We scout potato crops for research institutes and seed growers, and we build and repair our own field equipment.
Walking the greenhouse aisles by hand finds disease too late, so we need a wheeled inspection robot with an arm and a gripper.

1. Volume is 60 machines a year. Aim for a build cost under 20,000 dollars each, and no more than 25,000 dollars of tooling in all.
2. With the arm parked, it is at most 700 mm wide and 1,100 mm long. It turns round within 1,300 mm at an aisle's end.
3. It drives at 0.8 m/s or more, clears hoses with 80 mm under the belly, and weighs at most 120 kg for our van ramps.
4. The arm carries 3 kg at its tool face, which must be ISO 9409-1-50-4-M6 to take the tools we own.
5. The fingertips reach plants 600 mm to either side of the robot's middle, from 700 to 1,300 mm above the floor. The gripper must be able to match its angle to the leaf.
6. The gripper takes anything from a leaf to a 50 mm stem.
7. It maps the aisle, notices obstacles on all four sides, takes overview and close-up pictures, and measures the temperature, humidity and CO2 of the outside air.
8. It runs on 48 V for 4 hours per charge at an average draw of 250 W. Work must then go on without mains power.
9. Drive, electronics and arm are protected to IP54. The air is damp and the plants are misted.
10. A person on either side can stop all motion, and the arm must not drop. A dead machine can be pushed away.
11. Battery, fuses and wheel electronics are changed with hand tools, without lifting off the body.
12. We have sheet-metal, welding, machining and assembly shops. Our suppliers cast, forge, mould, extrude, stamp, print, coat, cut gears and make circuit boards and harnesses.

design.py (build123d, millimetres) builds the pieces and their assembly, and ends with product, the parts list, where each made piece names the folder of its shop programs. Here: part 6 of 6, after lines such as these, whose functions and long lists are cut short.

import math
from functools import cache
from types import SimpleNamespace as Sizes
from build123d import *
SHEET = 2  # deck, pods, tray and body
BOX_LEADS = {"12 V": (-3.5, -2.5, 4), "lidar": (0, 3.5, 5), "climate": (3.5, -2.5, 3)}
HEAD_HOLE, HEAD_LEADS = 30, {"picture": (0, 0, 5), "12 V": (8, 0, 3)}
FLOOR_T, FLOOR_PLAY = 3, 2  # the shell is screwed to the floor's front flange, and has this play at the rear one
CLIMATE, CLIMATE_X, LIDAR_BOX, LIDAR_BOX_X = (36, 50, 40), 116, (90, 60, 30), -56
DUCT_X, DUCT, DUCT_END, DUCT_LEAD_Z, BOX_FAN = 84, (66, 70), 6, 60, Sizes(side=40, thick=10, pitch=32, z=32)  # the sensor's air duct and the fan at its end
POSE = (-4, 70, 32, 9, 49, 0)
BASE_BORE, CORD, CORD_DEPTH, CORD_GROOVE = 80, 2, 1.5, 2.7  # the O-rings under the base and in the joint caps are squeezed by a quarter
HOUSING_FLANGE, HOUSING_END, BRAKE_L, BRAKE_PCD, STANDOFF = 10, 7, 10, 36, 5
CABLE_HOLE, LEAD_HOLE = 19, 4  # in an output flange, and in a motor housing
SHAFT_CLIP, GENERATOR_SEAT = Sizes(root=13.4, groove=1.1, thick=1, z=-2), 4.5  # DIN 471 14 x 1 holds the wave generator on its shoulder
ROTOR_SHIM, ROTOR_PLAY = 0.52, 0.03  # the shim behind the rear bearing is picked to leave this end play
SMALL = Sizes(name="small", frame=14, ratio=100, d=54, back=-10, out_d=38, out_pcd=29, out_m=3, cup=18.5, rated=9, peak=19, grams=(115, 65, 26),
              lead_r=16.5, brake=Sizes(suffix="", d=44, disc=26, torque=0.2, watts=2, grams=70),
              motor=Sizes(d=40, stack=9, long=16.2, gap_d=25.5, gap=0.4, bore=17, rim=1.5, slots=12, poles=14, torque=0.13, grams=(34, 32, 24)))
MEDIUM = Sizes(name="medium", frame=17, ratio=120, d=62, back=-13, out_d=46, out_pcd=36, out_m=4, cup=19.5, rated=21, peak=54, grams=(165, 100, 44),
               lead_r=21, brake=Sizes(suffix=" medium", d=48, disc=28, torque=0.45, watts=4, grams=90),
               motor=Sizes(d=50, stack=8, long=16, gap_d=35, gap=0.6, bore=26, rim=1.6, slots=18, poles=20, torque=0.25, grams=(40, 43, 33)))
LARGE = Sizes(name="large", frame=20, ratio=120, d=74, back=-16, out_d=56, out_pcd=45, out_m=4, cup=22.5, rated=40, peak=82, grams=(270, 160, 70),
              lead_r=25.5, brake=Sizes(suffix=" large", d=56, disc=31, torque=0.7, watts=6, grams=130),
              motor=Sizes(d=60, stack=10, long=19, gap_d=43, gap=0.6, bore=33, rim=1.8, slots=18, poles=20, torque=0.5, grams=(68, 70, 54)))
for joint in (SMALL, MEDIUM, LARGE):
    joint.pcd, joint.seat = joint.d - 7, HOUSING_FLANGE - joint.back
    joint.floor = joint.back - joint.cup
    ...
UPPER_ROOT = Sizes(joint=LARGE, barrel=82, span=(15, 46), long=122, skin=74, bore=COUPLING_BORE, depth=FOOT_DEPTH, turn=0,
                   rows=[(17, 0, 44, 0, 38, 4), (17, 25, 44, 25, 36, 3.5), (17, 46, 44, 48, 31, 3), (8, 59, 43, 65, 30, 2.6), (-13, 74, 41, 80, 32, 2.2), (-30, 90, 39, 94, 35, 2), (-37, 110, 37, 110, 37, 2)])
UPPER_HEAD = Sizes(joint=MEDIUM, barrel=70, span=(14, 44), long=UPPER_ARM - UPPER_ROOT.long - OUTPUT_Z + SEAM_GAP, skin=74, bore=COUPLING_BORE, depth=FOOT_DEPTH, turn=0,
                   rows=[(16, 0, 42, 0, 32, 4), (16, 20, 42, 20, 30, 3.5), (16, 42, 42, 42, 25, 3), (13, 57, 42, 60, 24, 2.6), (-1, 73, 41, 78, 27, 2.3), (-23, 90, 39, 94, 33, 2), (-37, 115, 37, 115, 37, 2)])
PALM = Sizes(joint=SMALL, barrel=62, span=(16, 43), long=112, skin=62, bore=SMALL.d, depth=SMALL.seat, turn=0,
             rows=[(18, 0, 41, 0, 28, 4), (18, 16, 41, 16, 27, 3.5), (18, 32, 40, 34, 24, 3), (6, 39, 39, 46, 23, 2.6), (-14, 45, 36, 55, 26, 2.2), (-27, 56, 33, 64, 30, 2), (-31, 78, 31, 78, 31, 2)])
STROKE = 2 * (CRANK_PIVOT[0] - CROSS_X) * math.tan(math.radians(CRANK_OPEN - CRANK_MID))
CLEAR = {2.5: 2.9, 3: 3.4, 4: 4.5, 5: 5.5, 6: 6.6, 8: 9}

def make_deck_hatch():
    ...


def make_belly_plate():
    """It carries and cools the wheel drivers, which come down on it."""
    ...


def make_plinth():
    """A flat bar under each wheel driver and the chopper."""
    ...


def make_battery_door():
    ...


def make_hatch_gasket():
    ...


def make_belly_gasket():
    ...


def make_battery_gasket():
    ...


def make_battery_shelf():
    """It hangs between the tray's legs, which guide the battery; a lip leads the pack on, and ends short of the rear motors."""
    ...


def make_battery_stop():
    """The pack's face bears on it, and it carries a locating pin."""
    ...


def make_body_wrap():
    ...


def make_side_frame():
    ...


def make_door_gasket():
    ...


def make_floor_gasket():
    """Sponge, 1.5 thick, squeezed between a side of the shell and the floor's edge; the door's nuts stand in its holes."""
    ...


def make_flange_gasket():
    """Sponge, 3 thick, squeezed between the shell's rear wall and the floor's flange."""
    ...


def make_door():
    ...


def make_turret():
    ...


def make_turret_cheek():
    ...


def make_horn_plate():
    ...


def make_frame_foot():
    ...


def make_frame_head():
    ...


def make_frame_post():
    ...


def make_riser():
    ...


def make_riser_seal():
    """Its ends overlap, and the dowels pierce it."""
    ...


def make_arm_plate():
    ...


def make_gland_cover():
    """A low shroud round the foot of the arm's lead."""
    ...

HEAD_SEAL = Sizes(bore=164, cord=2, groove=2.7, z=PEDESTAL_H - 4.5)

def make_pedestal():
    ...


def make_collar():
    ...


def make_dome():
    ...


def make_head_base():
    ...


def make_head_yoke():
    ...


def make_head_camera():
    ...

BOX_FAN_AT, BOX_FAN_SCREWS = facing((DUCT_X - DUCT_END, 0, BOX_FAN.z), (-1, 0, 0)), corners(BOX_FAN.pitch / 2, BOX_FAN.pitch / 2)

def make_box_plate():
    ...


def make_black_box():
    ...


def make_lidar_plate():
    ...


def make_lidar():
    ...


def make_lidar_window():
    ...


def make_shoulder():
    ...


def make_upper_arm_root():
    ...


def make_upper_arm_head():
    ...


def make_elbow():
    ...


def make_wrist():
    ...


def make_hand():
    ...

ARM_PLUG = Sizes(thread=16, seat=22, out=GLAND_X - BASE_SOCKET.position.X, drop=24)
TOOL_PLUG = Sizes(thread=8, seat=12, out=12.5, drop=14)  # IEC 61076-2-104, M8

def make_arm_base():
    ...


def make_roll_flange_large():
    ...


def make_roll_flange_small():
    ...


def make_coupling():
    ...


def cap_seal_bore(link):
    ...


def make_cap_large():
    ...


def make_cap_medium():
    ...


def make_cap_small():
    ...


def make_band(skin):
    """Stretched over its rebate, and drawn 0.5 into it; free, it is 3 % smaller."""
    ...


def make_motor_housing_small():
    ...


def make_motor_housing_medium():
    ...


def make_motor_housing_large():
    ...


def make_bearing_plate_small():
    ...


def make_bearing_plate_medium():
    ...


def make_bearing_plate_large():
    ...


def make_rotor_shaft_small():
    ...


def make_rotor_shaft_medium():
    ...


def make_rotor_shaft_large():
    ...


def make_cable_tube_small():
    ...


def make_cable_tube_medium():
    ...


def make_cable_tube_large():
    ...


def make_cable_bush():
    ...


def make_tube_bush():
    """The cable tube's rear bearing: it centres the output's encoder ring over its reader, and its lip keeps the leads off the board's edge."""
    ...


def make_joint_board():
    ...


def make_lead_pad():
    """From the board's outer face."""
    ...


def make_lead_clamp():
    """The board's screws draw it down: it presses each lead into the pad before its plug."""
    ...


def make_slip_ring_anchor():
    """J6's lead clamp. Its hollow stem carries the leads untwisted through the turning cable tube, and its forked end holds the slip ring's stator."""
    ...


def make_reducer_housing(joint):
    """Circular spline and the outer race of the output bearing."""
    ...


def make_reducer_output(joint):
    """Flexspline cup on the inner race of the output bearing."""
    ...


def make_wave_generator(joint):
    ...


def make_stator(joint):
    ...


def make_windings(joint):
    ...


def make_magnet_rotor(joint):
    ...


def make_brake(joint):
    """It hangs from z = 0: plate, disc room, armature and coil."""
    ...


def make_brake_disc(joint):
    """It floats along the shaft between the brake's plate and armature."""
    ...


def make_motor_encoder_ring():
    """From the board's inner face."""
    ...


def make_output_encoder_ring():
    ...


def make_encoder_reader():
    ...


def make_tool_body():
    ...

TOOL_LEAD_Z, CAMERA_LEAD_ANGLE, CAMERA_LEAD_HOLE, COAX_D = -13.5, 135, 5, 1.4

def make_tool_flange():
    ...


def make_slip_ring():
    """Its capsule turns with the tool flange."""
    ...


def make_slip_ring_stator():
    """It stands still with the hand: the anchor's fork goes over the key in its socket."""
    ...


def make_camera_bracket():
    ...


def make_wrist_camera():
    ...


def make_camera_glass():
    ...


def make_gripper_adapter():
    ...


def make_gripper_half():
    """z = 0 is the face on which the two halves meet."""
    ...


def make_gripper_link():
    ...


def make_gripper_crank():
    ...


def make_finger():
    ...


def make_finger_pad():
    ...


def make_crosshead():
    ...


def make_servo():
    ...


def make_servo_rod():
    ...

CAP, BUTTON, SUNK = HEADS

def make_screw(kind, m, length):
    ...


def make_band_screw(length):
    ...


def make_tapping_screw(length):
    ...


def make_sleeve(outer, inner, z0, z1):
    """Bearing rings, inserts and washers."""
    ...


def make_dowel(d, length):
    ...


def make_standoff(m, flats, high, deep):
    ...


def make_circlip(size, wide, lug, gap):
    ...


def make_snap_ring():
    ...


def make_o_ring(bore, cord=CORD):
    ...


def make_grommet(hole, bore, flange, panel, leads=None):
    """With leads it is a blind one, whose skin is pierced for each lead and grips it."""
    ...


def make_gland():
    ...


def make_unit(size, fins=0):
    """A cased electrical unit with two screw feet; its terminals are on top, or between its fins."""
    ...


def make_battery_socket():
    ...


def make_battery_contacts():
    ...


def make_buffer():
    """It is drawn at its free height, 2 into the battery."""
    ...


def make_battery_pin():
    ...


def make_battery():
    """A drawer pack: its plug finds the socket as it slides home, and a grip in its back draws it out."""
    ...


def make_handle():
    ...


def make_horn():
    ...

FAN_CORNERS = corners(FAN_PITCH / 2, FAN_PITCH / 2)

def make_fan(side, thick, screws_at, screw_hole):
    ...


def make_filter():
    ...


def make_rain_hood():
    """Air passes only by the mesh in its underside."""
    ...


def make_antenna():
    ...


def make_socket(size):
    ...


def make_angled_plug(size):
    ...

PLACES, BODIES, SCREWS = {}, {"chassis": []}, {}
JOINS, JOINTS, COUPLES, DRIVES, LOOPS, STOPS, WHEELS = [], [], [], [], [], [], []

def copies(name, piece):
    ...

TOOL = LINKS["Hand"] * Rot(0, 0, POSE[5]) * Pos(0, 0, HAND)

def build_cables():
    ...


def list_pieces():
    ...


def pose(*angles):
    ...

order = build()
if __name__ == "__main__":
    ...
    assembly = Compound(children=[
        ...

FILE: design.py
        *copies("Frame foot", make_frame_foot()),  # Frame foot
        *copies("Frame post", make_frame_post()),  # Frame post
        *copies("Countersunk screw M8x25", make_screw(SUNK, 8, 25)),  # Countersunk screw M8x25
        *copies("Frame head", make_frame_head()),  # Frame head
        *copies("Cap screw M5x20", make_screw(CAP, 5, 20)),  # Cap screw M5x20
        *copies("Body wrap", make_body_wrap()),  # Body wrap
        *copies("Turret", make_turret()),  # Turret
        *copies("Side frame", make_side_frame()),  # Side frame
        *copies("Turret cheek", make_turret_cheek()),  # Turret cheek
        *copies("Fan", make_fan(80, 25, FAN_CORNERS, 4)),  # Fan
        *copies("Air filter", make_filter()),  # Air filter
        *copies("Horn plate", make_horn_plate()),  # Horn plate
        *copies("Loudspeaker", make_horn()),  # Loudspeaker
        *copies("Countersunk screw M4x10", make_screw(SUNK, 4, 10)),  # Countersunk screw M4x10
        *copies("Arm plate", make_arm_plate()),  # Arm plate
        *copies("Riser", make_riser()),  # Riser
        *copies("Riser seal", make_riser_seal()),  # Riser seal
        *copies("Bonded seal", make_sleeve(14, 8.7, 0, 1)),  # Bonded seal
        *copies("Cap screw M8x130", make_screw(CAP, 8, 130)),  # Cap screw M8x130
        *copies("Antenna", make_antenna()),  # Antenna
        *copies("Rain hood", make_rain_hood()),  # Rain hood
        *copies("Cable gland", make_gland()),  # Cable gland
        *copies("Gland cover", make_gland_cover()),  # Gland cover
        *copies("Dowel 4x12", make_dowel(4, 12)),  # Dowel 4x12
        *copies("Dome camera base", make_head_base()),  # Dome camera base
        *copies("Dome camera yoke", make_head_yoke()),  # Dome camera yoke
        *copies("Dome camera block", make_head_camera()),  # Dome camera block
        *copies("Collar", make_collar()),  # Collar
        *copies("Pedestal", make_pedestal()),  # Pedestal
        *copies("Dome", make_dome()),  # Dome
        *copies("Head grommet", make_grommet(HEAD_HOLE, 24, 36, SHEET, HEAD_LEADS)),  # Head grommet
        *copies("Head seal", make_o_ring(HEAD_SEAL.bore, HEAD_SEAL.cord)),  # Head seal
        *copies("Tapping screw", make_tapping_screw(9.5)),  # Tapping screw
        *copies("Box plate", make_box_plate()),  # Box plate
        *copies("Black box", make_black_box()),  # Black box
        *copies("Box grommet", make_grommet(20, 15, 26, FLOOR_T, BOX_LEADS)),  # Box grommet
        *copies("Climate sensor", make_unit(CLIMATE)),  # Climate sensor
        *copies("Sensor fan", make_fan(BOX_FAN.side, BOX_FAN.thick, BOX_FAN_SCREWS, CLEAR[3])),  # Sensor fan
        *copies("Long tapping screw", make_tapping_screw(19)),  # Long tapping screw
        *copies("Lidar interface", make_unit(LIDAR_BOX)),  # Lidar interface
        *copies("Insert M4", make_sleeve(5, 4, -8, 0)),  # Insert M4
        *copies("Lidar", make_lidar()),  # Lidar
        *copies("Lidar window", make_lidar_window()),  # Lidar window
        *copies("Lidar plate", make_lidar_plate()),  # Lidar plate
        *copies("Countersunk screw M4x12", make_screw(SUNK, 4, 12)),  # Countersunk screw M4x12
        *copies("Arm base", make_arm_base()),  # Arm base
        *copies("Base seal", make_o_ring(BASE_BORE)),  # Base seal
        *copies("Cap screw M5x16", make_screw(CAP, 5, 16)),  # Cap screw M5x16
        *copies("Arm socket", make_socket(ARM_PLUG)),  # Arm socket
        *copies("Arm plug", make_angled_plug(ARM_PLUG)),  # Arm plug
        *copies("Motor housing large", make_motor_housing_large()),  # Motor housing large
        *copies("Bearing plate large", make_bearing_plate_large()),  # Bearing plate large
        *copies("Rotor shaft large", make_rotor_shaft_large()),  # Rotor shaft large
        *copies("Cable tube large", make_cable_tube_large()),  # Cable tube large
        *copies("Stator large", make_stator(LARGE)),  # Stator large
        *copies("Windings large", make_windings(LARGE)),  # Windings large
        *copies("Magnet rotor large", make_magnet_rotor(LARGE)),  # Magnet rotor large

        *copies("Reducer housing large", make_reducer_housing(LARGE)),  # Reducer housing large
        *copies("Reducer output large", make_reducer_output(LARGE)),  # Reducer output large
        *copies("Wave generator large", make_wave_generator(LARGE)),  # Wave generator large
        *copies("Bearing 6802 outer ring", make_sleeve(24, 18, 0, 5)),  # Bearing 6802 outer ring
        *copies("Bearing 6802 inner ring", make_sleeve(17.9, 15, 0, 5)),  # Bearing 6802 inner ring
        *copies("Brake", make_brake(SMALL)),  # Brake
        *copies("Brake medium", make_brake(MEDIUM)),  # Brake medium
        *copies("Brake large", make_brake(LARGE)),  # Brake large
        *copies("Brake disc", make_brake_disc(SMALL)),  # Brake disc
        *copies("Brake disc medium", make_brake_disc(MEDIUM)),  # Brake disc medium
        *copies("Brake disc large", make_brake_disc(LARGE)),  # Brake disc large
        *copies("Joint board", make_joint_board()),  # Joint board
        *copies("Tube bush", make_tube_bush()),  # Tube bush
        *copies("Lead sleeve", make_sleeve(LEAD_HOLE + 0.2, 2.6, -HOUSING_END, 0)),  # Lead sleeve
        *copies("Cap screw M3x16", make_screw(CAP, 3, 16)),  # Cap screw M3x16
        *copies("Bearing shim", make_sleeve(23.8, 21, 0, ROTOR_SHIM)),  # Bearing shim
        *copies("Circlip 14", make_circlip(SHAFT_CLIP, 2.1, 3.5, 3.3)),  # Circlip 14
        *copies("Snap ring", make_snap_ring()),  # Snap ring
        *copies("Lead pad", make_lead_pad()),  # Lead pad
        *copies("Lead clamp", make_lead_clamp()),  # Lead clamp
        *copies("Button screw M2.5x8", make_screw(BUTTON, 2.5, 8)),  # Button screw M2.5x8
        *copies("Cap screw M2.5x10", make_screw(CAP, 2.5, 10)),  # Cap screw M2.5x10
        *copies("Motor encoder ring", make_motor_encoder_ring()),  # Motor encoder ring
        *copies("Output encoder ring", make_output_encoder_ring()),  # Output encoder ring
        *copies("Joint board post", make_standoff(2.5, 5, STANDOFF, 4.2)),  # Joint board post
        *copies("Encoder reader", make_encoder_reader()),  # Encoder reader
        *copies("Button screw M2.5x5", make_screw(BUTTON, 2.5, 5)),  # Button screw M2.5x5
        *copies("Countersunk screw M3x10", make_screw(SUNK, 3, 10)),  # Countersunk screw M3x10
        *copies("Band 86", make_band(86)),  # Band 86
        *copies("Band screw M3x10", make_band_screw(10)),  # Band screw M3x10
        *copies("Band screw M3x8", make_band_screw(8)),  # Band screw M3x8
        *copies("Roll flange large", make_roll_flange_large()),  # Roll flange large
        *copies("Cap screw M4x10", make_screw(CAP, 4, 10)),  # Cap screw M4x10
        *copies("Cable bush", make_cable_bush()),  # Cable bush
        *copies("Shoulder", make_shoulder()),  # Shoulder
        *copies("Countersunk screw M3x8", make_screw(SUNK, 3, 8)),  # Countersunk screw M3x8
        *copies("Band 82", make_band(82)),  # Band 82
        *copies("Upper arm root", make_upper_arm_root()),  # Upper arm root
        *copies("Cap large", make_cap_large()),  # Cap large
        *copies("Cap seal large", make_o_ring(cap_seal_bore(UPPER_ROOT))),  # Cap seal large
        *copies("Coupling", make_coupling()),  # Coupling
        *copies("Band 74", make_band(74)),  # Band 74
        *copies("Upper arm head", make_upper_arm_head()),  # Upper arm head
        *copies("Elbow", make_elbow()),  # Elbow
        *copies("Motor housing medium", make_motor_housing_medium()),  # Motor housing medium
        *copies("Bearing plate medium", make_bearing_plate_medium()),  # Bearing plate medium
        *copies("Rotor shaft medium", make_rotor_shaft_medium()),  # Rotor shaft medium
        *copies("Cable tube medium", make_cable_tube_medium()),  # Cable tube medium
        *copies("Stator medium", make_stator(MEDIUM)),  # Stator medium
        *copies("Windings medium", make_windings(MEDIUM)),  # Windings medium
        *copies("Magnet rotor medium", make_magnet_rotor(MEDIUM)),  # Magnet rotor medium
        *copies("Reducer housing medium", make_reducer_housing(MEDIUM)),  # Reducer housing medium
        *copies("Reducer output medium", make_reducer_output(MEDIUM)),  # Reducer output medium
        *copies("Wave generator medium", make_wave_generator(MEDIUM)),  # Wave generator medium
        *copies("Band 70", make_band(70)),  # Band 70
        *copies("Cap medium", make_cap_medium()),  # Cap medium
        *copies("Cap seal medium", make_o_ring(cap_seal_bore(UPPER_HEAD))),  # Cap seal medium
        *copies("Motor housing small", make_motor_housing_small()),  # Motor housing small
        *copies("Bearing plate small", make_bearing_plate_small()),  # Bearing plate small
        *copies("Rotor shaft small", make_rotor_shaft_small()),  # Rotor shaft small
        *copies("Cable tube small", make_cable_tube_small()),  # Cable tube small
        *copies("Stator small", make_stator(SMALL)),  # Stator small
        *copies("Windings small", make_windings(SMALL)),  # Windings small
        *copies("Magnet rotor small", make_magnet_rotor(SMALL)),  # Magnet rotor small
        *copies("Reducer housing small", make_reducer_housing(SMALL)),  # Reducer housing small
        *copies("Reducer output small", make_reducer_output(SMALL)),  # Reducer output small
        *copies("Wave generator small", make_wave_generator(SMALL)),  # Wave generator small
        *copies("Band 62", make_band(62)),  # Band 62
        *copies("Roll flange small", make_roll_flange_small()),  # Roll flange small
        *copies("Cap screw M3x10", make_screw(CAP, 3, 10)),  # Cap screw M3x10
        *copies("Wrist", make_wrist()),  # Wrist
        *copies("Hand", make_hand()),  # Hand
        *copies("Cap small", make_cap_small()),  # Cap small
        *copies("Cap seal small", make_o_ring(cap_seal_bore(PALM))),  # Cap seal small
        *copies("Tool body", make_tool_body()),  # Tool body
        *copies("Tool flange", make_tool_flange()),  # Tool flange
        *copies("Slip ring", make_slip_ring()),  # Slip ring
        *copies("Slip ring stator", make_slip_ring_stator()),  # Slip ring stator
        *copies("Slip ring anchor", make_slip_ring_anchor()),  # Slip ring anchor
        *copies("Camera lead bush", make_sleeve(CAMERA_LEAD_HOLE + 0.2, COAX_D, -8, 0)),  # Camera lead bush
        *copies("Tool socket", make_socket(TOOL_PLUG)),  # Tool socket
        *copies("Tool plug", make_angled_plug(TOOL_PLUG)),  # Tool plug
        *copies("Wrist camera", make_wrist_camera()),  # Wrist camera
        *copies("Wrist camera glass", make_camera_glass()),  # Wrist camera glass
        *copies("Camera bracket", make_camera_bracket()),  # Camera bracket
        *copies("Gripper half", make_gripper_half()),  # Gripper half
        *copies("Gripper servo", make_servo()),  # Gripper servo
        *copies("Gripper servo rod", make_servo_rod()),  # Gripper servo rod
        *copies("Crosshead", make_crosshead()),  # Crosshead
        *copies("Dowel 3x14", make_dowel(3, 14)),  # Dowel 3x14
        *copies("Finger", make_finger()),  # Finger
        *copies("Finger pad", make_finger_pad()),  # Finger pad
        *copies("Gripper crank", make_gripper_crank()),  # Gripper crank
        *copies("Gripper link", make_gripper_link()),  # Gripper link
        *copies("Dowel 3x24", make_dowel(3, 24)),  # Dowel 3x24
        *copies("Countersunk screw M3x20", make_screw(SUNK, 3, 20)),  # Countersunk screw M3x20
        *copies("Gripper adapter", make_gripper_adapter()),  # Gripper adapter
        *copies("Countersunk screw M3x16", make_screw(SUNK, 3, 16)),  # Countersunk screw M3x16
        *copies("Dowel 6x12", make_dowel(6, 12)),  # Dowel 6x12
        *copies("Cap screw M6x12", make_screw(CAP, 6, 12)),  # Cap screw M6x12
        *copies("Door", make_door()),  # Door
        *copies("Door gasket", make_door_gasket()),  # Door gasket
        *copies("Floor gasket", make_floor_gasket()),  # Floor gasket
        *copies("Flange gasket", make_flange_gasket()),  # Flange gasket
        *copies("Door handle", make_handle()),  # Door handle
        *copies("Cap screw M4x8", make_screw(CAP, 4, 8)),  # Cap screw M4x8
        *copies("Belly plate", make_belly_plate()),  # Belly plate
        *copies("Belly gasket", make_belly_gasket()),  # Belly gasket
        *copies("Plinth", make_plinth()),  # Plinth
        *copies("Button screw M4x16", make_screw(BUTTON, 4, 16)),  # Button screw M4x16
        *copies("Battery", make_battery()),  # Battery
        *copies("Battery shelf", make_battery_shelf()),  # Battery shelf
        *copies("Battery socket", make_battery_socket()),  # Battery socket
        *copies("Battery contacts", make_battery_contacts()),  # Battery contacts
        *copies("Battery stop", make_battery_stop()),  # Battery stop
        *copies("Battery pin", make_battery_pin()),  # Battery pin
        *copies("Cap screw M5x30", make_screw(CAP, 5, 30)),  # Cap screw M5x30
        *copies("Battery door", make_battery_door()),  # Battery door
        *copies("Battery gasket", make_battery_gasket()),  # Battery gasket
        *copies("Buffer", make_buffer()),  # Buffer
        *copies("Cap screw M6x10", make_screw(CAP, 6, 10)),  # Cap screw M6x10
        *copies("Deck hatch", make_deck_hatch()),  # Deck hatch
        *copies("Hatch gasket", make_hatch_gasket()),  # Hatch gasket
        *copies("Button screw M5x8", make_screw(BUTTON, 5, 8)),  # Button screw M5x8
    ])
    product = {
        "name": "Greenhouse inspection robot with arm",
        "yearly": 60,
        "pieces": list_pieces(),
        "bodies": BODIES,
        "joins": JOINS,
        "joints": JOINTS,
        "stops": STOPS,
        "loops": LOOPS,
        "couples": COUPLES,
        "drives": DRIVES,
        "rolls": {"along": [0, -1, 0], "wheels": WHEELS},
        "tools": [{"on": "Tool flange-1", "at": list(TOOL.position), "payload_kg": 3}],  # at the flange; in the fingers, held out level for long, 2.4
        # Supply rails
        #   48 V (55 when full), 80 A: battery, its socket, main switch, fuse block; its minus bar is the return of all. The charging socket joins it over a 10 A fuse.
        #   48 V wheels, 4 x 13 A on a 60 A fuse, and 48 V arm, on a 16 A fuse: each through one pole of both contactors, which the safety relay holds in.
        #     On a reset the first contactor and the precharge relay close, and each rail fills through 10 ohm (5.5 A at most, 32 ms); the second closes 0.3 s later on under 2 V.
        #     The mirror contacts of all three lie in series in the safety relay's feedback loop, so a welded pole bars the next reset.
        #     Behind the contactors each has a brake chopper, which takes the braking energy at 57 V when they are open.
        #     A joint's board limits what it draws to its rated torque at full speed: 4.3, 4.3, 2.2 and 3 x 1 A, so peak torque lasts to about a third of that speed.
        #     With brakes, logic and gripper all six together draw 14.7 A; the arm's plugs and its 1.3 mm2 leads bear 20 A.
        #   48 V wheel brakes, 0.8 A on a 2 A fuse, ahead of the contactors: through two contacts of the safety relay, then each driver's brake contact. The motors can't feed it. The gauge shares its fuse.
        #   48 V brake release, on a 2 A fuse, from the pack or, if that is flat, from the charging socket. Its key switch opens the safety relay's loop in either position, so no drive has torque.
        #     Left, it feeds the wheel brakes' coils directly, and the robot is pushed. Held right, it feeds the arm over its precharge resistor (0.6 A, 42 V) and closes the free line.
        #   24 V, 2.5 A, converter on a 5 A fuse: safety relay, precharge relay, contactor coils and safe torque off.
        #   12 V, 12 A, converter on a 5 A fuse, by 1.5 mm2 to the 12 V fuse block: 3 A main board; 3 A lidar and sensor fan, on 0.34 mm2 or more;
        #     10 A terminal strip, which fuses computer, network switch, dome camera and fans singly.
        #   12 V, 1 A and 3.3 V on each joint board: processor and encoders; J6's 12 V also feeds the gripper, 0.7 A in all and 0.95 A at the peak in a choke of 2 A.
        #   Run, 12 V, 40 mA: from J1's board through a contact of the safety relay and back to all six; it alone feeds the gate drivers, and it lets a brake lift.
        #   Free, 12 V, 2 mA: from J1's board through the release switch and back. With the gate drivers dead, each board lifts its brake, and drops it whenever the joint passes 10 degrees a second.
        # What drives or reads each part, and its cable
        #   Wheel motors (13 A at their peak) and their brakes: the wheel driver of that axle, 2 x 20 A, by the black 6 mm cable; their encoders by the grey 4 mm one.
        #   Wheel drivers: both channels of safe torque off, the brakes' feed and their release come from the safety relay's terminals by a yellow lead each.
        #   Joint motors (11 A in a phase at their peak): the joint's own board, by the red lead through housing and brake; brakes by the yellow lead; both encoders are read on the board.
        #   Joint boards: 48 V in the red and black leads, CAN, run and free in the grey one, from the base's socket through each hollow shaft. The computer and J6's board end the CAN bus with 120 ohm.
        #   Gripper servo: 12 V and CAN from J6's board, over the slip ring and the tool socket.
        #   Wrist camera: the computer's GMSL2 port, by a blue coaxial line of its own: along the arm's lead, through the plug's coaxial contact, an MMCX coupler in each link, and the slip ring.
        #   Stop buttons: two channels each to the safety relay, yellow; it drops both contactors, safe torque off, the wheel brakes' feed and the run line, and all ten brakes fall in. The gauge's reset button: grey, to the relay.
        #   Lamps, sonars, side radars, climate sensor, the relay's state and the wheel drivers' CAN: main board, each on a plug of its own; it reports to the computer by CAN.
        #   Lidar (over its interface) and dome camera: Ethernet to the network switch, and from there a twin coaxial lead to the antenna on the roof.
        #   Loudspeaker: the computer's amplifier. Fans: terminal strip. Sensor fan: the lidar interface's 12 V terminals.
        "cables": build_cables(),
        "order": order,
        "show": [
            {"move": {"roll": 500, "head pan": 60}, "seconds": 1.2},
            {"move": pose(0, 20, 50, 0, 40, 0) | {"head tilt": 25}, "seconds": 0.9},
            {"move": pose(90, 35, 55, -40, 60, 90) | {"grip": STROKE, "head pan": 90}, "seconds": 1.8},
            {"move": pose(90, 60, 40, 0, 55, 0), "seconds": 0.7},
            {"move": {"grip": 0}, "seconds": 1.8},
            {"move": pose(45, -20, 70, 60, -30, -90), "seconds": 1},
            {"move": pose(*POSE) | {"head pan": 0, "head tilt": 0}, "seconds": 1.2},
        ],
        "spec": {
            "grams": 95000,
            "size": [620, None, None], "volts": 48, "watts": 250, "run_hours": 4,
            "ip": 54,
            "mates": [["Tool flange-1", "PCD 50"]],
        },
    }
